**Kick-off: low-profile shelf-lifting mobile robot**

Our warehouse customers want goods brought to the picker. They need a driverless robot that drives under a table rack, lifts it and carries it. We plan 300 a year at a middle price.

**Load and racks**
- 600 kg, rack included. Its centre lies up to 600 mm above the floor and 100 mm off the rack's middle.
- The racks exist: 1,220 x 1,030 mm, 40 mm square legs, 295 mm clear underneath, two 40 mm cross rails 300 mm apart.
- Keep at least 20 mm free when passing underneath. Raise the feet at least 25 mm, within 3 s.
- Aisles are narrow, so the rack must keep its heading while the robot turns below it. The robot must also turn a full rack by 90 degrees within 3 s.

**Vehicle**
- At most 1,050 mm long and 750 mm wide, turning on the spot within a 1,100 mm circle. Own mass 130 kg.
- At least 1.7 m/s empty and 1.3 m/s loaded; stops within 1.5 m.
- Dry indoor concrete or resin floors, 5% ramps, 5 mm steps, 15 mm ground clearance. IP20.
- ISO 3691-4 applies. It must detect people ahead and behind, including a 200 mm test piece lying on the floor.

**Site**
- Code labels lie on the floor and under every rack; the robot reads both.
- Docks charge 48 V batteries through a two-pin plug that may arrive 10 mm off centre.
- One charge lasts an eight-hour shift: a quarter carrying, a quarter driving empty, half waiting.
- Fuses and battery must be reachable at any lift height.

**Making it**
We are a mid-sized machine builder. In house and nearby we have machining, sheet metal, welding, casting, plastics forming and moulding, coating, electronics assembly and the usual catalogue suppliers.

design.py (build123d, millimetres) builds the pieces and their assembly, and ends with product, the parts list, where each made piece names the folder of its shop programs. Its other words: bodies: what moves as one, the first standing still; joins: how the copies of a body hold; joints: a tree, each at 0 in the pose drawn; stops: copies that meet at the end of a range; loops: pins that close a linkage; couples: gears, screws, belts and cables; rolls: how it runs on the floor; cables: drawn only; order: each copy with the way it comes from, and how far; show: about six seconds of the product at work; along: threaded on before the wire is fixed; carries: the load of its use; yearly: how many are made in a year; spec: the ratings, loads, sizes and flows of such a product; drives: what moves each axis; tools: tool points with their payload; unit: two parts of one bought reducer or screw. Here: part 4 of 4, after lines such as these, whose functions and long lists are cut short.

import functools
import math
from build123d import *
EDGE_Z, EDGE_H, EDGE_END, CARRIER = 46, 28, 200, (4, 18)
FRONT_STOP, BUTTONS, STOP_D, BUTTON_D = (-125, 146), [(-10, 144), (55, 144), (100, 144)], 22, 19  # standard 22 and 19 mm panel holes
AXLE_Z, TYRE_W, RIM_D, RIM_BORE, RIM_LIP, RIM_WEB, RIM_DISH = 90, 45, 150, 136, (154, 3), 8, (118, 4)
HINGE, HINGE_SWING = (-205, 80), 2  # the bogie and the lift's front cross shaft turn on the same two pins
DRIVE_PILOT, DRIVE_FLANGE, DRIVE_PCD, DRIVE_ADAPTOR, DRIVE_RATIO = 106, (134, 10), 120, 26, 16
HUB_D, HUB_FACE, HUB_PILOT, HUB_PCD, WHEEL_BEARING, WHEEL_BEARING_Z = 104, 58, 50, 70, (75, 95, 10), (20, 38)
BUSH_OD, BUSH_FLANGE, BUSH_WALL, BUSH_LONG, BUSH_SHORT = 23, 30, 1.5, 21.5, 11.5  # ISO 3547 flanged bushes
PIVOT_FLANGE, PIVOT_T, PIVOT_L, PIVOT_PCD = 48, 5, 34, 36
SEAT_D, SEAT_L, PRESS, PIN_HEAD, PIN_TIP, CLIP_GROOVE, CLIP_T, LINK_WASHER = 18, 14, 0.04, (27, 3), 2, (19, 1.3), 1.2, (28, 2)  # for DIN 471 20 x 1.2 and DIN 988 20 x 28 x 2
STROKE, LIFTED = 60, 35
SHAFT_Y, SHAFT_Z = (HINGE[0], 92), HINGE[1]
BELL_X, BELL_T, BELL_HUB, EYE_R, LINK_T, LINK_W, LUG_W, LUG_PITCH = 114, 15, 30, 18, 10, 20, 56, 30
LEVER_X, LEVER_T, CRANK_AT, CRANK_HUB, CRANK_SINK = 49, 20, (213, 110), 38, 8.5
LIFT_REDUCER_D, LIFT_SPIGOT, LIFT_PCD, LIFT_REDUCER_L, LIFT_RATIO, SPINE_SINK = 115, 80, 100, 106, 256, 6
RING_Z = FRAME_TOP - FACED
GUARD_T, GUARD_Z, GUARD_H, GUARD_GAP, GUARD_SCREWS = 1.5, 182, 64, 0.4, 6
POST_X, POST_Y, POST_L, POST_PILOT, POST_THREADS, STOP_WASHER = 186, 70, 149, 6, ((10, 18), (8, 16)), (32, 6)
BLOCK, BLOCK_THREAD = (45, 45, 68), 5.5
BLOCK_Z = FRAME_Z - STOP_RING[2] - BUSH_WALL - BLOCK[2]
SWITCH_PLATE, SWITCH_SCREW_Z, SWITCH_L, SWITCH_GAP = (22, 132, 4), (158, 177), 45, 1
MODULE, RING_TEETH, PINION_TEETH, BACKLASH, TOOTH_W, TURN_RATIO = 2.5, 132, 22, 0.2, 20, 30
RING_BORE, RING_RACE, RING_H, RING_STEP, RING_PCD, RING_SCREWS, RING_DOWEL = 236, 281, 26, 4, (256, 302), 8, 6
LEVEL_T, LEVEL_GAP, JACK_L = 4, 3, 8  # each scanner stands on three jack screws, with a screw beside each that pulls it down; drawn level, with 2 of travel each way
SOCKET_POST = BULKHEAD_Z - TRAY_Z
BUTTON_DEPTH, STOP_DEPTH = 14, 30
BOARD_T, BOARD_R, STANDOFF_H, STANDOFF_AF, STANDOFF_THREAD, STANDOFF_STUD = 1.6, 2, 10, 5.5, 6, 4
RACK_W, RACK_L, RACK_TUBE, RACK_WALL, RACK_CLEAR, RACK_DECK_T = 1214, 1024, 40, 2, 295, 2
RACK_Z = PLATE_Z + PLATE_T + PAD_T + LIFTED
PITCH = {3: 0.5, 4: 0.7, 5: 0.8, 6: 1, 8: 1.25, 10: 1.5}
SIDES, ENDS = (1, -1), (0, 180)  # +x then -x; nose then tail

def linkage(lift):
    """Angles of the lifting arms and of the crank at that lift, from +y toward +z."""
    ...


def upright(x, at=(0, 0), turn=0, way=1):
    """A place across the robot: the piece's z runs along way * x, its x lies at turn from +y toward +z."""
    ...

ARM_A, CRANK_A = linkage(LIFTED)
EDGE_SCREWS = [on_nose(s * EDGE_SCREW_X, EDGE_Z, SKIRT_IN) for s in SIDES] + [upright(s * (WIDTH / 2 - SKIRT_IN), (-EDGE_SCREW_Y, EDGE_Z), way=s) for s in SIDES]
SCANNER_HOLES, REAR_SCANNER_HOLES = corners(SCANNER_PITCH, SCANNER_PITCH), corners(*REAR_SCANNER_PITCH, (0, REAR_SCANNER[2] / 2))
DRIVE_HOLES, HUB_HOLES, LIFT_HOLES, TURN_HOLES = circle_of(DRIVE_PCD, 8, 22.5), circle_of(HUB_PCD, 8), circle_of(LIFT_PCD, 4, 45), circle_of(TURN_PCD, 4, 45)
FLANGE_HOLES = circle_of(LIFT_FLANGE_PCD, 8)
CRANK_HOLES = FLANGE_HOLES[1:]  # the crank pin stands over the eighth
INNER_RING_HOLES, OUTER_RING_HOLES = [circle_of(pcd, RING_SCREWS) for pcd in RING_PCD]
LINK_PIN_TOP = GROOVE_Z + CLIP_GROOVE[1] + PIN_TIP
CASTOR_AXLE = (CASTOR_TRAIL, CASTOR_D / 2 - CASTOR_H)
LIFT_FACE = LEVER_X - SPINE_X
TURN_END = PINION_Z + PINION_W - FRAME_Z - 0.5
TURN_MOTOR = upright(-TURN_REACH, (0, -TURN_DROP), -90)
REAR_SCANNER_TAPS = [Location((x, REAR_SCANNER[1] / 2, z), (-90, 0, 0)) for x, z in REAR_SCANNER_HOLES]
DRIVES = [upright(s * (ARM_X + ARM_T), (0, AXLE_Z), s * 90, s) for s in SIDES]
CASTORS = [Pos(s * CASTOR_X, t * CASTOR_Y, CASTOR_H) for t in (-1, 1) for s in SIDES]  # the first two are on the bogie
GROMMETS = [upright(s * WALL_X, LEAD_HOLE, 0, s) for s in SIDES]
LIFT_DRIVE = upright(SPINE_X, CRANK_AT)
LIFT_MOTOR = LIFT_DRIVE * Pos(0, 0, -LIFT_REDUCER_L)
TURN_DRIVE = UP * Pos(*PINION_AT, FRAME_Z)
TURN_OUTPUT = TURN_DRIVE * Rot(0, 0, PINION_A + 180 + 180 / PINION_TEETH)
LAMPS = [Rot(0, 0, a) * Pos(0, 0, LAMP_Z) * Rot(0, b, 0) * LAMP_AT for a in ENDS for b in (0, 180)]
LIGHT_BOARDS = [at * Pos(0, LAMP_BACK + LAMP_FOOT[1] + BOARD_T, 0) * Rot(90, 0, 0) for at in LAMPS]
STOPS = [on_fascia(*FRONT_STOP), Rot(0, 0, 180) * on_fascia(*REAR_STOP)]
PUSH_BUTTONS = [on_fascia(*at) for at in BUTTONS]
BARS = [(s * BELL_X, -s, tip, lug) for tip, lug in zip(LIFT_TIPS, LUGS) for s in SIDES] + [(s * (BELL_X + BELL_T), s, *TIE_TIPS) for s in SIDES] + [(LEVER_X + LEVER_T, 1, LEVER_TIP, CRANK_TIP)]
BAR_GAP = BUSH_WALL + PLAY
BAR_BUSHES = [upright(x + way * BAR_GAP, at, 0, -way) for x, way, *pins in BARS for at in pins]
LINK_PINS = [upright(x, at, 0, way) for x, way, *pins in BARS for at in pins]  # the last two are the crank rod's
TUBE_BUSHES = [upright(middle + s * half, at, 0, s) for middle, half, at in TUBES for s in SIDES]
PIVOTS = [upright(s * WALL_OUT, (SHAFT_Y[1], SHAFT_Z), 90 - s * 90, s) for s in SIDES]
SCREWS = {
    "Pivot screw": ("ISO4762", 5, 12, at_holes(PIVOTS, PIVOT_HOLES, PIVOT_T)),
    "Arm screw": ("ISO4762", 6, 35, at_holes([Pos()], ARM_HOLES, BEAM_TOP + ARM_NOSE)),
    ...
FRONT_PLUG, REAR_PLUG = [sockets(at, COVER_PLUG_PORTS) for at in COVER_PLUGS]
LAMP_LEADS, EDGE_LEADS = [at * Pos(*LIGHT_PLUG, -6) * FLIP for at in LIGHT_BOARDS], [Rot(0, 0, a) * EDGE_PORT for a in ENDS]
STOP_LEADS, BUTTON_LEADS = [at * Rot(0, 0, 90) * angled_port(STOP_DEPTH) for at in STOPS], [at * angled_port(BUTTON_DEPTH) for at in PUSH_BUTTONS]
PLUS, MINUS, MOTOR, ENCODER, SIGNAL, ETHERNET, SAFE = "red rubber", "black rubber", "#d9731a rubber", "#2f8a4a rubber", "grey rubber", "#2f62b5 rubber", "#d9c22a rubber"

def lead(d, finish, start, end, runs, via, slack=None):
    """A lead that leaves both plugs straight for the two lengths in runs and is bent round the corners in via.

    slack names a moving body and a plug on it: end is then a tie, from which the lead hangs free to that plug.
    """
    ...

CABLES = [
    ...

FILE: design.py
    lead(4, SIGNAL, FRONT_PLUG[3], LAMP_LEADS[0], (9, 12), [(-49, -435, 172), (101, -432, 170), (145, -399, 165)]),
    lead(4, SIGNAL, FRONT_PLUG[0], LAMP_LEADS[1], (7, 12), [(-155, -394, 165)]),
    lead(4, SAFE, REAR_PLUG[1], STOP_LEADS[1], (16, 20), [(-46, 445, 167), (46, 445, 167), (148, 385, 166), (194, 379, 149)]),
    lead(4, SIGNAL, REAR_PLUG[3], LAMP_LEADS[2], (9, 5), []),
    lead(4, SIGNAL, REAR_PLUG[0], LAMP_LEADS[3], (8, 12), [(-28, 439, 180), (42, 441, 175), (140, 401, 166)]),
]


# ---------------------------------------------------------------- the product


def named(piece, *numbers):
    return [f"{piece}-{n}" for n in numbers]


def run(piece, first, last):
    return named(piece, *range(first, last + 1))


def each(pieces, number):
    return [f"{piece}-{number}" for piece in pieces]


def way_of(place, local=(0, 0, 1)):
    return [round(v, 4) for v in (place * Pos(*local)).position - place.position]


def thread(d, start, end, male=False, pitch=None):
    return {"male": male, "d": d, "pitch": pitch or PITCH[d], "from": list(start), "to": list(end)}


def threads(d, holes, z0, z1):
    return [thread(d, (x, y, z0), (x, y, z1)) for x, y in holes]


def made(name, material, finish, **more):
    return {name: {"folder": name.lower().replace(" ", "_"), "material": material, "finish": finish, **more}}


def bought(name, sold_as, material, finish, grams, **more):
    return {name: {"bought": sold_as, "material": material, "finish": finish, "grams": grams, **more}}


def servo_pieces(name, sold_as, grams):
    looks = (("stator", "aluminium", "black paint"), ("rotor", "steel", "bright steel"), ("brake", "steel", "zinc steel"), ("encoder", "aluminium", "dark red paint"))
    return {k: v for (part, material, finish), g in zip(looks, grams) for k, v in bought(f"{name} {part}", sold_as, material, finish, g).items()}


S355, S235, CASE_STEEL, ALUMINIUM = "structural steel S355", "mild steel S235", "case-hardening steel 16MnCr5", "aluminium 6061-T6"
FRAME_PAINT = "#26282b paint"
WHEEL_DRIVE = "wheel drive: servo motor 48 V 750 W 2.4 N m with 24 V spring brake of 2.4 N m and 2500 line safety encoder, planetary reducer 16:1, 8 kN, IP65"
LIFT_GEARMOTOR = "servo gearmotor 48 V 400 W 1.27 N m with spring brake and encoder, planetary reducer 256:1 with output flange, 260 N m, 410 peak, taper roller bearings for 8 kN and 500 N m of tilt"
TURN_GEARMOTOR = "servo gearmotor 48 V 400 W 1.27 N m with spring brake and encoder, right-angle planetary reducer 30:1, 40 N m, 80 peak"
SLEWING_RING = "four-point slewing bearing 236 x 335 x 30, sealed, 132 outer teeth of module 2.5"
CASTOR = "twin-wheel swivel castor for driverless trucks, two 75 x 30 cast polyurethane wheels of 60 Shore D, crowned R40, on ball bearings, 100 high, trail 22, plate 110 x 80, 400 kg at 4 km/h, 320 kg at 7 km/h"
CONTACT_EDGE = "safety contact edge 28 x 18 on an aluminium carrier, 8.2 kohm, formed to order"
STOP_BUTTON = "emergency stop button 22 mm, flat 30 mm head, twist release, 2 NC, with plug"
PUSH_BUTTON = "short panel push button 19 mm, momentary, 24 V 1 A, with plug"
BUFFER_STOP = "rubber stop buffer 25 x 20, stud M6 x 6"
COVER_CONNECTOR = "blind-mate drawer connector, 16 poles, 24 V 3 A, floats 2.5 mm"
PROXIMITY = "inductive proximity switch M8 x 1, 2 mm, 24 V PNP"

PIECES = {}
for entry in [
    *[made(name, S355, FRAME_PAINT) for name in ("Base plate", "Side wall", "Hinge rib", "Hinge cheek", "Hinge stub", "Cross rib", "Spine", "Castor shelf", "Buffer pad", "Skirt lug", "Guide block", "Tail plate", "Tail floor")],
    *[made(name, S235, FRAME_PAINT) for name in ("Bulkhead", "Cover stand", "Skirt", "Tail skirt", "Scanner hanger")],
    made("Bogie arm", "structural steel S690", "#55595f paint"),  # for the stress at the nose's screw holes
    *[made(name, S355, "#55595f paint") for name in ("Hinge tube", "Bogie beam")],
    *[made(name, S355, "zinc steel") for name in ("Cross shaft", "Bell crank", "Drive lever", "Lift link", "Lift lug", "Tie rod", "Crank rod")],
    *[made(name, S235, "zinc steel") for name in ("Stop washer", "Switch plate", "Sensor bracket", "Levelling plate", "Tray", "Cable shelf")],
    *[made(name, CASE_STEEL, "blackened steel") for name in ("Hinge pin", "Pivot pin", "Link pin", "Pinion")],
    made("Crank", "steel C45", "blackened steel"),
    made("Guide post", "hardened shaft steel", "ground steel"),
    made("Lift frame", ALUMINIUM, "anodised aluminium"),
    made("Wheel rim", ALUMINIUM, "black anodised aluminium"),
    made("Top plate", ALUMINIUM, "black anodised aluminium"),
    made("Guard", "aluminium 5052-H32", "black paint"),
    made("Pad", "rubber NBR", "black rubber"),
    made("Shell", "ABS", "#f08018 paint"),
    *[made(name, "ABS", "#17181a plastic") for name in ("Front fascia", "Rear fascia", "Top cover")],
    made("Camera window", "acrylic", "clear"),
    made("Light guide", "acrylic", "#1fc486 plastic"),
    *[made(name, "FR4", "green") for name in ("Power board", "Light control board", "Light board")],
    made("Rod pin", CASE_STEEL, "blackened steel"),
    bought("Rack", "welded steel table rack 1220 x 1030, 295 clear", "steel", "#8f96aa paint", 41000, prop=True),
    bought("Platform", "open-ended display pallet 775 x 1024 x 145", "MDF", "#e9eae4 paint", 22000, prop=True),
    bought("Carton", "parcel carton 360 x 242 x 217", "card", "#d2a469 paint", 450, prop=True),
    bought("Long bush", "flanged composite bush 20 x 23 x 21.5, flange 30", "mild steel strip with sintered bronze and PTFE lining", "tin-plated steel", 20),
    bought("Short bush", "flanged composite bush 20 x 23 x 11.5, flange 30", "mild steel strip with sintered bronze and PTFE lining", "tin-plated steel", 12),
    bought("Circlip", "shaft circlip DIN 471 20 x 1.2, groove 19 x 1.3", "spring steel", "blackened spring steel", 1.3, flexible=True),
    bought("Link washer", "shim ring 20 x 28 x 2, steel, DIN 988", "steel", "bright steel", 4.7),
    bought("Pinion key", "parallel key DIN6885 A 6 x 6 x 28, steel C45", "steel C45", "bright steel", 7.5),
    bought("Pinion washer", "large or penny washer M5, 25 x 1.5, zinc steel", "steel", "zinc steel", 5.5),
    bought("Cover washer", "large or penny washer ISO7093 M4, 12 x 1, zinc steel", "steel", "zinc steel", 0.8),
    bought("Stop ring", "rubber buffer ring 19 x 30 x 6, 70 Shore A", "rubber NBR", "black rubber", 3),
    bought("Cable bushing", "push-in cable bushing for a 12 hole, bore 6", "rubber EPDM", "black rubber", 0.7),
    bought("Wall bushing", "push-in cable bushing for a 40 hole, bore 34", "rubber EPDM", "black rubber", 6),
    bought("Battery pad", "self-adhesive EPDM foam pad 20 x 50, 8 thick when free", "foam", "black rubber", 1.2),
    *[bought(name, f"male-female hexagon standoff M3 x {high} + 4, 5.5 across flats, brass", "brass", "brass", grams, threads=[thread(3, (0, 0, -0.75), (0, 0, -STANDOFF_STUD), True), thread(3, (0, 0, high), (0, 0, high - STANDOFF_THREAD))])
      for name, high, grams in (("Standoff", STANDOFF_H, 2.1), ("Socket standoff", SOCKET_POST, 9.7))],
    bought("Buffer stud", BUFFER_STOP, "steel", "zinc steel", 9, threads=[thread(6, (0, 0, 0), (0, 0, -6), True)]),
    bought("Buffer", BUFFER_STOP, "rubber", "black rubber", 10),
    bought("Castor plate", CASTOR, "steel", "zinc steel", 520),
    bought("Castor fork", CASTOR, "steel", "zinc steel", 500),
    bought("Castor wheels", CASTOR, "polyurethane", "#b9bcc0 plastic", 620),
    bought("Wheel reducer", WHEEL_DRIVE, "steel", "blackened steel", 2000),
    bought("Wheel hub", WHEEL_DRIVE, "steel", "bright steel", 1900, threads=threads(6, HUB_HOLES, HUB_FACE, HUB_FACE - 8)),
    bought("Wheel bearing", WHEEL_DRIVE, "bearing steel", "ground steel", 150),
    bought("Wheel seal", WHEEL_DRIVE, "rubber NBR", "black rubber", 20),
    servo_pieces("Drive", WHEEL_DRIVE, (1750, 750, 650, 150)),
    bought("Tyre", "antistatic press-on polyurethane tyre 180 x 45 on a steel band, bore 150, 92 Shore A, 400 kg", "polyurethane", "#3a3b3e plastic", 900),
    bought("Lift reducer", LIFT_GEARMOTOR, "steel", "bright steel", 4100, threads=threads(8, LIFT_HOLES, 0, -19)),
    bought("Lift output shaft", LIFT_GEARMOTOR, "steel", "ground steel", 2500, threads=threads(8, FLANGE_HOLES, LIFT_FACE, LIFT_FACE - 16)),
    servo_pieces("Lift", LIFT_GEARMOTOR, (900, 400, 380, 90)),
    bought("Turn reducer", TURN_GEARMOTOR, "aluminium", "anodised aluminium", 900, threads=threads(5, TURN_HOLES, 0, -10)),
    bought("Turn output shaft", TURN_GEARMOTOR, "steel", "ground steel", 800, threads=threads(5, [(0, 0)], TURN_END, TURN_END - 13)),
    servo_pieces("Turn", TURN_GEARMOTOR, (900, 380, 380, 90)),
    bought("Slewing inner ring", SLEWING_RING, "bearing steel", "blackened steel", 3700),
    bought("Slewing geared ring", SLEWING_RING, "bearing steel", "bright steel", 4300, threads=threads(8, OUTER_RING_HOLES, RING_STEP + RING_H, RING_STEP + RING_H - 18)),
    bought("Battery", "lithium iron phosphate battery 48 V 24 Ah 60 A, 120 A for 10 s, in a steel case with a handle, with protection, thermistor, CAN, an on/off input and a switched charge port fused at 40 A", "steel", "#2c4f86 paint", 11500),
    bought("Servo amplifier", "servo amplifier 48 V 20 A, 40 A peak, CANopen, safe torque off, encoder echo, 24 V input for its logic and brake output", "aluminium", "anodised aluminium", 480),
    bought("Controller", "fanless vehicle controller 24 V 20 W with inertial sensor, Ethernet switch and CAN", "aluminium", "black anodised aluminium", 700),
    bought("Safety controller", "two-channel safety controller 24 V 4 W, PL d, with two encoder inputs and timed outputs", "PC-ABS", "#e8c619 plastic", 280),
    bought("Radio", "dual-band wireless client 24 V 4 W with two aerials, power over Ethernet", "aluminium", "grey paint", 160),
    bought("Converter", "DC-DC converter 48 V to 24 V 150 W, short-circuit proof", "aluminium", "anodised aluminium", 380),
    bought("Brake chopper", "brake chopper 48 V with its resistor in a finned case, sets in at 57 V, 2 kW for 2 s, 50 W mean", "aluminium", "anodised aluminium", 420),
    bought("Contactor", "single-pole DC contactor 48 V 100 A with mirror contact, coil 24 V 3 W with suppressor", "PBT-GF30 V0", "black plastic", 260),
    bought("Main breaker", "two-pole hydraulic-magnetic DC circuit breaker and isolator switch 80 V, poles of 63 and 6 A on one inlet, lockable lever", "PBT-GF30 V0", "light grey plastic", 250),
    bought("Laser scanner", "safety laser scanner 80 x 80 x 95, PL d, 24 V 6 W, 270 degrees, 5 m, Ethernet, two safe outputs and inputs that select its field", "PC", "#202226 plastic", 800, threads=threads(4, SCANNER_HOLES, 0, 8)),
    bought("Rear scanner", "low safety laser scanner 100 x 100 x 80, PL d, 24 V 4 W, 275 degrees, 3 m, Ethernet, two safe outputs and inputs that select its field", "PC", "#202226 plastic", 670,
           threads=[thread(4, at.position, (at * Pos(0, 0, -8)).position) for at in REAR_SCANNER_TAPS]),
    bought("Cover socket", COVER_CONNECTOR + ", socket", "PA6-GF30 V0", "black plastic", 25),
    bought("Cover plug", COVER_CONNECTOR + ", plug", "PA6-GF30 V0", "black plastic", 30),
    bought("Code camera", "code-reading camera with ring light, 24 V 4 W, Ethernet", "aluminium", "black anodised aluminium", 180),
    bought("Speaker", "full-range loudspeaker 52 x 52, 8 ohm, 5 W", "steel", "zinc steel", 110),
    bought("Charging socket", "floating two-pin charging socket 60 V 40 A with pilot contact and funnel", "PA6-GF30 V0", "black plastic", 130),
    bought("Display", "sealed panel display 3 inch, 24 V 1 W, serial", "PC", "#39506b plastic", 70),
    bought("Proximity switch", PROXIMITY, "stainless steel", "stainless steel", 14, threads=[thread(8, (0, 0, 0), (0, 0, 3 - SWITCH_L), True, 1)]),
    bought("Edge carrier", CONTACT_EDGE, "aluminium", "aluminium", 190, threads=[thread(4, at.position, (at * Pos(0, 0, CARRIER[0])).position) for at in EDGE_SCREWS]),
    bought("Contact edge", CONTACT_EDGE, "rubber EPDM", "#232427 rubber", 300),
    bought("Stop button body", STOP_BUTTON, "PA6", "black plastic", 22, threads=[thread(STOP_D, (0, 0, 0), (0, 0, -BUTTON_DEPTH), True, 1.5)]),
    bought("Stop button head", STOP_BUTTON, "PA6", "red plastic", 8),
    bought("Stop button nut", STOP_BUTTON + ", its nut", "PA6", "grey plastic", 3, threads=[thread(STOP_D, (0, 0, 0), (0, 0, 4), pitch=1.5)]),
    bought("Push button", PUSH_BUTTON, "stainless steel", "dark grey steel", 16, threads=[thread(BUTTON_D, (0, 0, 0), (0, 0, -BUTTON_DEPTH), True, 1)]),
    bought("Push button nut", "panel nut M19 x 1", "brass", "nickel", 4, threads=[thread(BUTTON_D, (0, 0, 0), (0, 0, 3), pitch=1)]),
    {"Hinge set screw": {"bought": "ISO4026 M6x10"}, "Jack screw": {"bought": f"ISO4026 M4x{JACK_L}"}, "Switch nut": {"bought": "ISO4035 M8x1"}, "Ring dowel": {"bought": "ISO2338 6x16"}},
    {name: {"bought": f"{standard} M{d}x{length}"} for name, (standard, d, length, _) in SCREWS.items()},
]:
    PIECES.update(entry)

X, Y, Z = [1, 0, 0], [0, 1, 0], [0, 0, 1]
HANDS = ("left", "right")
CASTOR_NAMES = [f"{end} {hand} castor" for end in ("front", "rear") for hand in HANDS]
BAR_NAMES = [f"{end} {hand} link" for end in ("front", "rear") for hand in HANDS] + [f"{hand} tie rod" for hand in HANDS] + ["crank rod"]
BAR_COPIES = run("Lift link", 1, 4) + run("Tie rod", 1, 2) + ["Crank rod-1"]
PIN_COPIES = run("Link pin", 1, 12) + run("Rod pin", 1, 2)
PIN_SEATS = [copy for n in range(1, 5) for copy in (f"Bell crank-{n}", f"Lift lug-{n}")] + named("Bell crank", 1, 3, 2, 4) + ["Drive lever-1", "Crank-1"]
WHEEL_FIXED = ["Wheel reducer", "Wheel seal", "Drive stator", "Drive brake", "Drive encoder"]
LIFT_UNIT = each(["Lift reducer", "Lift output shaft", "Lift stator", "Lift rotor", "Lift brake", "Lift encoder"], 1)
TURN_FIXED = each(["Turn reducer", "Turn stator", "Turn brake", "Turn encoder"], 1)


def pins_in(*seats):
    return [copy for n, seat in enumerate(PIN_SEATS, 1) if seat in seats for copy in (PIN_COPIES[n - 1], *each(["Link washer", "Circlip"], n))]

BODIES = {
    "frame": ["Base plate-1"],
    "bogie": [*run("Bogie arm", 1, 2), *run("Hinge tube", 1, 2), *run("Long bush", 1, 4), "Bogie beam-1", *run("Arm screw", 1, 6), *run("Castor plate", 1, 2), *run("Front castor screw", 1, 8), *each(WHEEL_FIXED, 1), *each(WHEEL_FIXED, 2),
              *run("Wheel bearing", 1, 4), *run("Drive screw", 1, 16), *run("Buffer stud", 1, 4), *run("Buffer", 1, 4)],
    **{f"{hand} wheel": [*each(["Wheel hub", "Wheel rim", "Tyre"], n), *run("Wheel screw", 8 * n - 7, 8 * n)] for n, hand in enumerate(HANDS, 1)},
    **{f"{hand} rotor": [f"Drive rotor-{n}"] for n, hand in enumerate(HANDS, 1)},
    **{name: [f"Castor fork-{n}"] for n, name in enumerate(CASTOR_NAMES, 1)},
    **{f"{name} wheels": [f"Castor wheels-{n}"] for n, name in enumerate(CASTOR_NAMES, 1)},
    "lift rotor": ["Lift rotor-1"],
    "crank": ["Lift output shaft-1", "Crank-1", *run("Crank screw", 1, len(CRANK_HOLES)), *pins_in("Crank-1")],
    "front shaft": ["Cross shaft-1", *run("Long bush", 5, 6), *run("Bell crank", 1, 2), *pins_in(*run("Bell crank", 1, 2))],
    "rear shaft": ["Cross shaft-2", *run("Long bush", 7, 8), *run("Bell crank", 3, 4), "Drive lever-1", *pins_in(*run("Bell crank", 3, 4), "Drive lever-1")],
    **{name: [copy, *run("Short bush", 2 * n - 1, 2 * n)] for n, (name, copy) in enumerate(zip(BAR_NAMES, BAR_COPIES), 1)},
    "lift frame": ["Lift frame-1", *run("Lift lug", 1, 4), *run("Lug screw", 1, 8), *pins_in(*run("Lift lug", 1, 4)), *run("Guard", 1, 2), *run("Guard screw", 1, GUARD_SCREWS), *[c for n in (1, 2) for c in each(["Guide post", "Post screw", "Stop washer", "Stop screw", "Ring dowel"], n)],
                   *TURN_FIXED, *run("Turn reducer screw", 1, 4), "Slewing inner ring-1", *run("Ring screw", 1, RING_SCREWS), "Code camera-1", *run("Camera screw", 1, 4), "Proximity switch-3", "Switch nut-3", *run("Stop ring", 1, 4)],
    "turn rotor": ["Turn rotor-1"],
    "pinion": each(["Turn output shaft", "Pinion key", "Pinion", "Pinion washer", "Pinion screw"], 1),
    "turntable": ["Slewing geared ring-1", "Top plate-1", "Pad-1", "Camera window-1", "Home target-1", *run("Plate screw", 1, RING_SCREWS), "Rack-1", "Platform-1", *run("Carton", 1, 8)],
}


def joined(how, first, *others):
    return [[first, other, how] for other in others]


# All welds are MIG fillets, stitched along the skirts. The hinge stubs are welded on the walls' outer side only, clear of the cross shaft.
JOINS = [
    *joined("weld", "Base plate-1", *run("Side wall", 1, 2), "Bulkhead-1", "Cross rib-1", "Hinge rib-1", "Spine-1", *run("Hinge cheek", 1, 2), *run("Buffer pad", 3, 4), *run("Cover stand", 1, 4), *run("Skirt lug", 1, 2), "Skirt-1"),
    *joined("weld", "Tail floor-1", "Tail plate-1", "Tail skirt-1"),
    *[j for n in (1, 2) for j in joined("weld", f"Side wall-{n}", "Hinge rib-1", "Cross rib-1", "Bulkhead-1", *each(["Hinge stub", "Castor shelf", "Guide block"], n), *named("Buffer pad", n, n + 2))],
    *[j for n in (1, 2) for j in joined("weld", f"Hinge cheek-{n}", "Hinge rib-1", f"Hinge stub-{n}")],
    *joined("weld", "Spine-1", "Cross rib-1", "Bulkhead-1"),
    *[[f"Bogie arm-{n}", f"Hinge tube-{n}", "weld"] for n in (1, 2)],
    *joined("weld", "Cross shaft-1", *run("Bell crank", 1, 2)),
    *joined("weld", "Cross shaft-2", *run("Bell crank", 3, 4), "Drive lever-1"),
    *[j for n, seat in enumerate([*run("Hinge tube", 1, 2), *run("Cross shaft", 1, 2), *run("Guide block", 1, 2)], 1) for j in joined("press", seat, *run("Long bush", 2 * n - 1, 2 * n))],
    *[j for n, seat in enumerate(BAR_COPIES, 1) for j in joined("press", seat, *run("Short bush", 2 * n - 1, 2 * n))],
    *[[pin, seat, "press"] for pin, seat in zip(PIN_COPIES, PIN_SEATS)],
    *[[f"Tyre-{n}", f"Wheel rim-{n}", "press"] for n in (1, 2)],
    *joined("press", "Slewing inner ring-1", *run("Ring dowel", 1, 2)),
    *[j for n in (1, 2) for j in joined("press", f"Guide post-{n}", *named("Stop ring", n, n + 2))],
    *[[f"Cable bushing-{n}", band, "press"] for n, band in enumerate(("Skirt-1", "Tail skirt-1"), 1)],
    *[[f"Wall bushing-{n}", f"Side wall-{n}", "press"] for n in (1, 2)],
    *joined("glue", "Top plate-1", "Pad-1", "Camera window-1"),
    *joined("glue", "Front fascia-1", "Shell-1", *run("Light guide", 1, 2), "Cover plug-1"),
    *joined("glue", "Rear fascia-1", "Shell-2", *run("Light guide", 3, 4), "Cover plug-2"),
    *joined("glue", "Tail plate-1", *run("Battery pad", 1, 4)),
    ["Rack-1", "Pad-1", "rests"],
    ["Platform-1", "Rack-1", "rests"],
    *[[f"Carton-{n}", "Platform-1" if n < 5 else f"Carton-{n - 4}", "rests"] for n in range(1, 9)],
]


def hinge(name, on, at, axis, moves=None, **more):
    return {"name": name, "type": "hinge", "on": on, "moves": moves or name, "at": list(at), "axis": axis, **more}


def bar_point(bar, end):
    x, way, *pins = BARS[bar]
    return [x + way * (BAR_GAP + LINK_T / 2), *pins[end]]


ARM_RANGE, CRANK_RANGE = [[linkage(lift)[k] - now for lift in (0, STROKE)] for k, now in enumerate((ARM_A, CRANK_A))]
BAR_CARRIERS = ["front shaft"] * 2 + ["rear shaft"] * 2 + ["front shaft"] * 2 + ["rear shaft"]
JOINTS = [
    # The floor sets this hinge
    # A castor takes 150 kg with the load centred, 220 with it 120 off, and 285 at the drives' limit besides; a driven wheel takes 87, and 65 with the load aft.
    hinge("chassis hinge", "frame", (0, *HINGE), X, "bogie", range=[-HINGE_SWING, HINGE_SWING], holds_by="load"),
    *[hinge(f"{hand} {part}", "bogie", at.position, X) for hand, at in zip(HANDS, DRIVES) for part in ("wheel", "rotor")],
    *[hinge(name, "bogie" if n < 2 else "frame", at.position, Z) for n, (name, at) in enumerate(zip(CASTOR_NAMES, CASTORS))],
    *[hinge(f"{name} wheels", name, (at * upright(0, CASTOR_AXLE)).position, X) for name, at in zip(CASTOR_NAMES, CASTORS)],
    {"name": "lift", "type": "slide", "on": "frame", "moves": "lift frame", "at": [0, POST_Y, BLOCK_Z + BLOCK[2] / 2], "axis": Z, "range": [-LIFTED, STROKE - LIFTED]},
    hinge("crank", "frame", LIFT_DRIVE.position, X, range=CRANK_RANGE),
    hinge("lift rotor", "frame", LIFT_MOTOR.position, X),
    *[hinge(f"{end} shaft", "frame", (0, y, SHAFT_Z), X, range=ARM_RANGE) for end, y in zip(("front", "rear"), SHAFT_Y)],
    *[hinge(name, on, bar_point(n, 0), X) for n, (name, on) in enumerate(zip(BAR_NAMES, BAR_CARRIERS))],
    hinge("turntable", "lift frame", (0, 0, RING_Z + LIFTED), Z),
    hinge("pinion", "lift frame", TURN_DRIVE.position, Z),
    hinge("turn rotor", "lift frame", (TURN_DRIVE * TURN_MOTOR).position, X),
]


def put(copies, way=None, travel=None, then=()):
    """A step of the order; then lists the further straight moves that lead out of the frame."""
    step = {"put": [copies] if isinstance(copies, str) else copies}
    if then:
        return {**step, "path": [[round(v * travel, 2) for v in way], *then]}
    return step if way is None else {**step, "from": way, "travel": travel}


def group(name, *steps):
    return {"group": name, "steps": list(steps)}


def screwed(name, first=1, last=None, travel=0, then=()):
    """Each screw comes in along its own axis; those that lie alike go in together."""
    _, _, length, places = SCREWS[name]
    ways = {}
    for n in range(first, (last or len(places)) + 1):
        ways.setdefault(tuple(way_of(places[n - 1])), []).append(f"{name}-{n}")
    return [put(copies, list(way), travel or length + 1, then) for way, copies in ways.items()]


def along(piece, places, travel, *numbers, way=1, then=()):
    return [put(f"{piece}-{n}", way_of(places[n - 1], (0, 0, way)), travel, then) for n in numbers]


def pinned(*numbers):
    return along("Link pin", LINK_PINS, SEAT_L + 1, *numbers)


def rod_pinned(n):
    return put(f"Rod pin-{n}", [-1, 0, 0], LEVER_T + LINK_PIN_TOP + 1)


def clipped(*numbers):
    return along("Link washer", LINK_PINS, 6, *numbers) + along("Circlip", LINK_PINS, 4, *numbers)


def linked(n):
    """A link is slipped on its bell crank's pin, and a lug's pin into its other eye."""
    return [put(f"@{BAR_NAMES[n - 1]}", side(n + 1), 18), put(f"@lug {n}", side(n), 18), *clipped(2 * n - 1, 2 * n)]


def bushed_bar(n):
    return group(BAR_NAMES[n - 1], put(BAR_COPIES[n - 1]), *along("Short bush", BAR_BUSHES, BUSH_SHORT, 2 * n - 1, 2 * n))


def cover(n, end, fascia_copy, controls):
    lamps = (2 * n - 1, 2 * n)
    return group(f"{end} cover", put(f"Shell-{n}"), put(fascia_copy, [0, 0, -1], 120),
                 *[put(f"Light guide-{k}", way_of(LAMPS[k - 1], Y), 20) for k in lamps], *along("Light board", LIGHT_BOARDS, 10, *lamps, way=-1), *screwed("Light screw", 4 * n - 3, 4 * n),
                 put(f"Cover plug-{n}", [0, 0, -1], 120), put(each(["Stop button body", "Stop button head"], n), way_of(STOPS[n - 1]), 40), *along("Stop button nut", STOPS, 37, n, way=-1), *controls)


def cover_screws(n):
    """The four screws that hold a cover: two in its deck, and two through the top cover's brim."""
    first, last = 2 * n - 1, 2 * n
    return [put(named("Cover washer", first, last, first + 4, last + 4), Z, 5), *screwed("Shell screw", first, last), *screwed("Cover screw", first, last)]


def edged(n, way):
    return [put(each(["Edge carrier", "Contact edge"], n), way, 270), *screwed("Edge screw", 4 * n - 3, 4 * n), put(f"Cable bushing-{n}", side(n + 1), 4)]


def levelled(n, end):
    return [put(f"@{end} scanner", Z, 70), *screwed("Levelling screw", 3 * n - 2, 3 * n)]


def side(n):
    return [SIDES[(n - 1) % 2], 0, 0]


def past_guide(n):
    return [[0, 50, 0], [60 * side(n)[0], 0, 0], [0, 0, 250]]


DOWN, AHEAD = [0, 0, -1], [0, -1, 0]
ORDER = [
    # The main frame
    put("Base plate-1"), put("Hinge rib-1", Z, 10), put(run("Side wall", 1, 2), Z, 70), put("Cross rib-1", Z, 180), put("Spine-1", Z, 140), put("Bulkhead-1", Z, 180), put(run("Hinge cheek", 1, 2), Z, 70),
    put(run("Buffer pad", 1, 4), Z, 180), *[put(each(["Hinge stub", "Guide block"], n), side(n), 80) for n in (1, 2)], put(run("Castor shelf", 1, 2), Z, 70), put(run("Cover stand", 1, 4), Z, 50), put(run("Skirt lug", 1, 2), Z, 10),
    put("Skirt-1", AHEAD, 360),
    # What lies low in it
    *along("Wall bushing", GROMMETS, 12, 1, 2), put(["Converter-1", "Speaker-1"], Z, 100), *screwed("Unit screw", 1, 6), put(run("Standoff", 1, 4), Z, 100), put("Light control board-1", Z, 100), *screwed("Board screw", 1, 4),
    put("Sensor bracket-1", Z, 110), *screwed("Bracket screw"), put("Code camera-2", Z, 60), *screwed("Sensor screw", 1, 4),
    # The lift; its pins are pressed in on the bench
    {"put": LIFT_UNIT, "path": [[-30, 0, 0], [0, -22, 22], [0, 0, 150]]}, *screwed("Lift reducer screw", travel=45, then=[[0, 0, 160]]),
    group("crank", put("Crank-1"), rod_pinned(2)), put("@crank", X, 10, [[0, 0, 150]]), *screwed("Crank screw", travel=53, then=[[0, 0, 160]]),
    group("front shaft", put("Cross shaft-1"), *[put(f"Bell crank-{n}", side(n), 40) for n in (1, 2)], *along("Long bush", TUBE_BUSHES, BUSH_LONG, 5, 6), *pinned(1, 3, 9, 11)),
    group("rear shaft", put("Cross shaft-2"), put("Drive lever-1", X, 100), *[put(f"Bell crank-{n}", side(n), 40) for n in (3, 4)], *along("Long bush", TUBE_BUSHES, BUSH_LONG, 7, 8), rod_pinned(1), *pinned(5, 7, 10, 12)),
    *[bushed_bar(n) for n in range(1, 8)], *[group(f"lug {n}", put(f"Lift lug-{n}"), *pinned(2 * n)) for n in range(1, 5)],
    *[group(f"{end} links", put(f"@{end} shaft"), *[step for n in numbers for step in linked(n)]) for end, numbers in (("front", (1, 2)), ("rear", (3, 4)))],
    group("linkage", put("@front links"), put("@left tie rod", X, 18), put("@rear links", [-1, 0, 0], 18), put("@right tie rod", [-1, 0, 0], 18), *clipped(9, 10, 11, 12)),
    put("@linkage", Z, 170), put("@crank rod", X, 18, [[0, 0, 30], [-18, 0, 0], [0, 0, 150]]), *clipped(13, 14),
    *[step for n in (1, 2) for step in (*along("Pivot pin", PIVOTS, PIVOT_L + 1, n, then=[[0, -80, 0], [0, 0, 200]]), *screwed("Pivot screw", 3 * n - 2, 3 * n))],
    # The bogie, whose pins go on into the front cross shaft
    group("beam", put("Bogie beam-1"), *[put(each(["Buffer stud", "Buffer"], n), DOWN, 10) for n in (1, 2)]), put("@beam", Z, 60),
    *[step for n in (1, 2) for step in (group(f"arm {n}", put(f"Bogie arm-{n}"), put(f"Hinge tube-{n}", X, 30), *along("Long bush", TUBE_BUSHES, BUSH_LONG, 2 * n - 1, 2 * n), put(each(["Buffer stud", "Buffer"], n + 2), DOWN, 10)),
                                        put(f"@arm {n}", Z, 280), put(f"Hinge pin-{n}", side(n), 205))],
    put(run("Hinge set screw", 1, 2), Z, 11), *screwed("Arm screw"),
    # The lift frame
    put(named("Long bush", 9, 11), Z, BUSH_LONG), *[put(f"Long bush-{2 * n + 8}", DOWN, BUSH_LONG, [[0, 20, 0], *past_guide(n)]) for n in (1, 2)],
    put(run("Cable shelf", 1, 2), Z, 50), *screwed("Tray screw", 5, 8), put("Brake chopper-1", Z, 180), *screwed("Unit screw", 7, 8),
    group("slewing ring", put(["Slewing inner ring-1", "Slewing geared ring-1"]), put(run("Ring dowel", 1, 2), DOWN, 10)),
    group("lift frame", put("Lift frame-1"), put(run("Guide post", 1, 2), DOWN, 10), *screwed("Post screw"), put(run("Stop ring", 1, 2), DOWN, POST_L), put("Code camera-1", DOWN, 10), *screwed("Camera screw"),
          put("Proximity switch-3", DOWN, 42), put("Switch nut-3", Z, 27), put([*TURN_FIXED, "Turn output shaft-1", "Turn rotor-1"], DOWN, 40), *screwed("Turn reducer screw"),
          put("Pinion key-1", way_of(TURN_OUTPUT, X), 6, [[0, 0, 40]]), put("Pinion-1", Z, 32), put("Pinion washer-1", Z, 5), *screwed("Pinion screw"), put("@slewing ring", Z, 35), *screwed("Ring screw")),
    put("@lift frame", Z, 150), *screwed("Lug screw"),
    *[step for n in (1, 2) for step in (put(f"Stop ring-{n + 2}", DOWN, 8, [[0, 20, 0], *past_guide(n)]), put(f"Stop washer-{n}", Y, 20, past_guide(n)))], *screwed("Stop screw"),
    group("switches", put("Switch plate-1"), put(run("Proximity switch", 1, 2), Y, 12), put(run("Switch nut", 1, 2), Y, 36)), put("@switches", Y, 5, past_guide(1)), *screwed("Switch plate screw"),
    # Castors and drives
    *[put(each(["Castor plate", "Castor fork", "Castor wheels"], n), DOWN, 80) for n in range(1, 5)], *screwed("Front castor screw"), *screwed("Rear castor screw"),
    *[put([*each([*WHEEL_FIXED, "Wheel hub", "Drive rotor"], n), *run("Wheel bearing", 2 * n - 1, 2 * n)], side(n), 270) for n in (1, 2)], *screwed("Drive screw"),
    *[step for n in (1, 2) for step in (group(f"wheel {n}", put(f"Wheel rim-{n}"), put(f"Tyre-{n}", side(n), TYRE_W + 1)), put(f"@wheel {n}", side(n), 62))], *screwed("Wheel screw"),
    *edged(1, AHEAD),
    # The electrics
    *[put(run("Servo amplifier", 2 * n - 1, 2 * n), Z, 165, [[200 * side(n)[0], 0, 0]]) for n in (1, 2)], *screwed("Unit screw", 9, 16),
    put(["Contactor-1", "Main breaker-1"], Z, 70), *screwed("Shelf screw"),
    put(run("Standoff", 5, 8), Z, 70), put("Power board-1", Z, 70), *screwed("Board screw", 5, 8),
    put("Tray-1", Z, 70), *screwed("Tray screw", 1, 4), put(["Controller-1", "Safety controller-1", "Radio-1", *run("Socket standoff", 1, 2)], Z, 70), *screwed("Unit screw", 17, 26), put(run("Cover socket", 1, 2), Z, 30), *screwed("Unit screw", 27, 30),
    group("front scanner", put("Laser scanner-1"), put("Levelling plate-1", DOWN, 5), *screwed("Scanner screw"), put(run("Jack screw", 1, 3), Z, JACK_L)), *levelled(1, "front"),
    group("rear scanner", put("Rear scanner-1"), put("Scanner hanger-1", AHEAD, 5), *screwed("Hanger screw"), put(run("Jack screw", 4, 6), Z, JACK_L)), *levelled(2, "rear"),
    # Front cover, top cover and top plate
    put(run("Guard", 1, 2), Z, 70), *screwed("Guard screw"),
    cover(1, "front", "Front fascia-1", along("Push button", PUSH_BUTTONS, 24, 1, 2, 3) + along("Push button nut", PUSH_BUTTONS, 21, 1, 2, 3, way=-1)), put("@front cover", AHEAD, 440), put("Top cover-1", Z, 110), *cover_screws(1),
    group("top", put("Top plate-1"), *screwed("Home target"), put("Camera window-1", DOWN, 10), put("Pad-1", Z, 10)), put("@top", Z, 20), *screwed("Plate screw"),
    # Battery, tail and rear cover slide in from behind, under the top plate; in service they come out the same way, with the lift up or down
    put("Battery-1", Y, 180),
    group("tail", put("Tail floor-1"), put("Tail plate-1", Z, 10), put("Tail skirt-1", Y, 360), *edged(2, Y), put(["Charging socket-1", "Display-1"], Y, 20), *screwed("Panel screw"), put(run("Battery pad", 1, 4), AHEAD, 5)),
    put("@tail", Y, 360), *screwed("Tail screw"), *screwed("Skirt screw"),
    cover(2, "rear", "Rear fascia-1", []), put("@rear cover", Y, 440), *cover_screws(2),
    # What it carries
    put("Rack-1", Z, 300), put("Platform-1", Z, 20), put(run("Carton", 1, 4), Z, 20), put(run("Carton", 5, 8), Z, 20),
]

SET_DOWN = RACK_CLEAR - RACK_Z  # the lift at which the rack's feet reach the floor

product = {
    "name": "Low-profile shelf-lifting mobile robot",
    "yearly": 300,
    "pieces": PIECES,
    "bodies": BODIES,
    "joins": JOINS,
    "joints": JOINTS,
    "stops": [{"joint": "lift", "at": -LIFTED, "between": ["Stop ring-1", "Long bush-9"]}, {"joint": "lift", "at": STROKE - LIFTED, "between": ["Stop ring-3", "Long bush-10"]},
              {"joint": "chassis hinge", "at": HINGE_SWING, "between": ["Buffer-1", "Buffer pad-1"]}, {"joint": "chassis hinge", "at": -HINGE_SWING, "between": ["Buffer-3", "Buffer pad-3"]}],
    "loops": [{"between": [name, other], "at": bar_point(n, 1), "axis": X} for n, (name, other) in enumerate(zip(BAR_NAMES, ["lift frame"] * 4 + ["rear shaft"] * 2 + ["crank"]))],
    "couples": [*[{"follows": f"{hand} rotor", "drive": f"{hand} wheel", "ratio": DRIVE_RATIO, "between": each(["Drive rotor", "Wheel hub"], n), "unit": True} for n, hand in enumerate(HANDS, 1)],
                {"follows": "lift rotor", "drive": "crank", "ratio": LIFT_RATIO, "between": ["Lift rotor-1", "Lift output shaft-1"], "unit": True},
                {"follows": "pinion", "drive": "turntable", "ratio": -RING_TEETH / PINION_TEETH, "between": ["Pinion-1", "Slewing geared ring-1"]},
                {"follows": "turn rotor", "drive": "pinion", "ratio": TURN_RATIO, "between": ["Turn rotor-1", "Turn output shaft-1"], "unit": True}],
    # Wheels: 2.4 N m x 16 x 0.95; with 600 kg a 5% slope asks 23 N m, and 30 when speeding up on it at 0.2 m/s2. The amplifiers hold them to 60 N m, 1.8 m/s2, so that the load stays steady; the brakes give 38.
    # A turn on the spot with 600 kg asks 23 to 26 N m of each wheel while the castors swing round. Castors with flat or softer treads would make the wheels slip.
    # Lift: the reducer's 260 N m, of the motor's 1.27 x 256 x 0.85; at mid stroke 6300 N ask 207 N m with the bushes' friction. The motor turns the crank; it is rated here at the slide
    # Turntable: 1.27 N m x 30 x 6 x 0.88; a full rack asks 160 N m to reach full speed in 1.5 s. The amplifiers limit each peak to what its reducer bears.
    "drives": [*[{"joint": f"{hand} wheel", "by": each(["Drive stator", "Drive rotor"], n), "rated": 36, "peak": 60, "speed": 1210, "brake": True} for n, hand in enumerate(HANDS, 1)],
               {"joint": "lift", "by": ["Lift stator-1", "Lift rotor-1"], "rated": 7800, "peak": 12300, "speed": 30, "brake": True},
               {"joint": "turntable", "by": ["Turn stator-1", "Turn rotor-1"], "rated": 200, "peak": 400, "speed": 100, "brake": True}],
    "tools": [{"on": "Pad-1", "at": [0, 0, RACK_Z], "payload_kg": 600}],
    "rolls": {"along": [0, -1, 0], "wheels": [[f"{hand} wheel", f"Tyre-{n}"] for n, hand in enumerate(HANDS, 1)] + [[f"{name} wheels", f"Castor wheels-{n}"] for n, name in enumerate(CASTOR_NAMES, 1)]},
    "carries": [{"on": ["Pad-1"], "newtons": 5900}],
    # Rails
    #   48 V: battery (LiFePO4, 24 Ah, its own protection and thermistors, 60 A, 120 A for 10 s) > breaker 63 A > contactor 100 A > the power board's 85 A screw terminals, in 10 mm2 leads.
    #   The board's fuses feed the amplifiers: 30 A on 50 A plugs and 4 mm2 for each wheel; 15 A on 23 A plugs and 2.5 mm2 for lift and turntable; 20 A for the chopper, which burns what a full battery refuses.
    #   The breaker's 6 A pole feeds the converter and the precharge relay, whose 22 ohm fill the rail's 5 mF in 0.5 s before the contactor closes.
    #   The charging socket goes to the battery's fused charge port, 30 A in two 6 mm2 leads.
    #   24 V, 6.3 A: converter, ahead of the contactor > light control board > controller, four light boards, speaker and safety controller, which passes it to both scanners and the drive bus. They take 4.6 A at most, with all four brakes open.
    #   The eight hours are a shift's work: a quarter carrying and a quarter empty at 1 m/s, and half waiting. The electronics take 64 W from the battery, the drives 205 or 58 more: 130 W, or 90% of its 1152 Wh. Carrying without a pause it lasts 4.3 hours.
    #   The start button's pair runs on from the controller to the battery's on/off input, and so switches the whole robot.
    # Motors, each with an encoder and a 24 V spring brake that its amplifier feeds from the drive bus's 24 V
    #   Left and right wheel, 750 W, 19 A, held to 31 A: LEFT_AMP and RIGHT_AMP. Lift and turntable, 400 W, 11 A, held to 17 and 22 A: LIFT_AMP and TURN_AMP. All four peaks together are 101 A.
    #   The MOTOR lead carries the three phases, 2.5 mm2 to a wheel and 1.5 to the others, and the brake's pair; the ENCODER lead goes to the amplifier's encoder input.
    # Sensors
    #   Lift down and up switches, and the echo of both wheel encoders: inputs of the safety controller, which selects the scanners' fields by speed, way, turn and lift. Turntable home switch: an input of TURN_AMP.
    #   Two scanners, two code cameras, radio: ETHERNET ports of the controller, which powers all but the scanners. Display, start button and the battery's CAN: SIGNAL leads to the controller.
    #   Each scanner is set 0.75 degrees down on its jack screws: 1.5 m out its beam is then 175 high, and meets the lying 200 mm test piece of ISO 3691-4 with 0.9 degrees in hand.
    # Stop circuit
    #   Two stop buttons, two contact edges and both scanners' safe outputs: two-channel inputs of the safety controller, on SAFE leads; so are reset, brake release and the contactor's mirror contact.
    #   Every stop is of category 1: the amplifiers brake at 1.5 m/s2 from 1.9 m/s when empty, and at 1 from 1.5 when loaded, within 1.2 m, and the safety controller watches the ramp; it then opens both torque-off channels on the drive bus, and the brakes close.
    #   On a ramp, which its inertial sensor shows, the controller holds the robot to 0.2 m/s2 speeding up, and downhill to 1 m/s and 0.5 m/s2 braking, which takes 1 m.
    #   Still open: how the safety controller, which knows the speed but not the slope, learns of a ramp, sets the longer field and guards the 1 m/s.
    #   Buttons and edges also drop the contactor. While the drives are off, the release button opens the wheels' brakes from the 24 V rail, so that the robot can be pushed.
    #   Backward the safety controller holds the speed to 0.3 m/s, which stops in 90 with the scanner's response; the rear field reaches 200 beyond the edge, or beyond the rack and its sides if that is lifted. The contact edges are a second guard. There is no fan.
    # Each cover's leads end in its plug, which mates as the cover is pushed on. Four screws free a cover, with the lift up or down; the fuses lie under the rear one.
    # The tail comes off after six more screws, with the charging leads, once these, the display and its contact edge are unplugged. The battery then slides out under the rear scanner, which keeps its setting.
    # The leads are tied to the cable shelves, the tray and the frame; the ties are left out
    "cables": CABLES,
    "order": ORDER,
    "show": [{"move": {"lift": SET_DOWN}, "seconds": 0.4}, {"move": {"lift": STROKE - LIFTED}, "seconds": 1.2}, {"move": {"roll": 800}, "seconds": 2},
             {"move": {"turntable": 90}, "seconds": 1.6}, {"move": {"lift": SET_DOWN}, "seconds": 1.2}],
    "spec": {"grams": 130000, "volts": 48, "ip": 20, "run_hours": 8, "work": [{"drive": "crank", "by": "motor", "out": "lift", "travel": STROKE, "newtons": 6300, "rated": 260000}]},
}
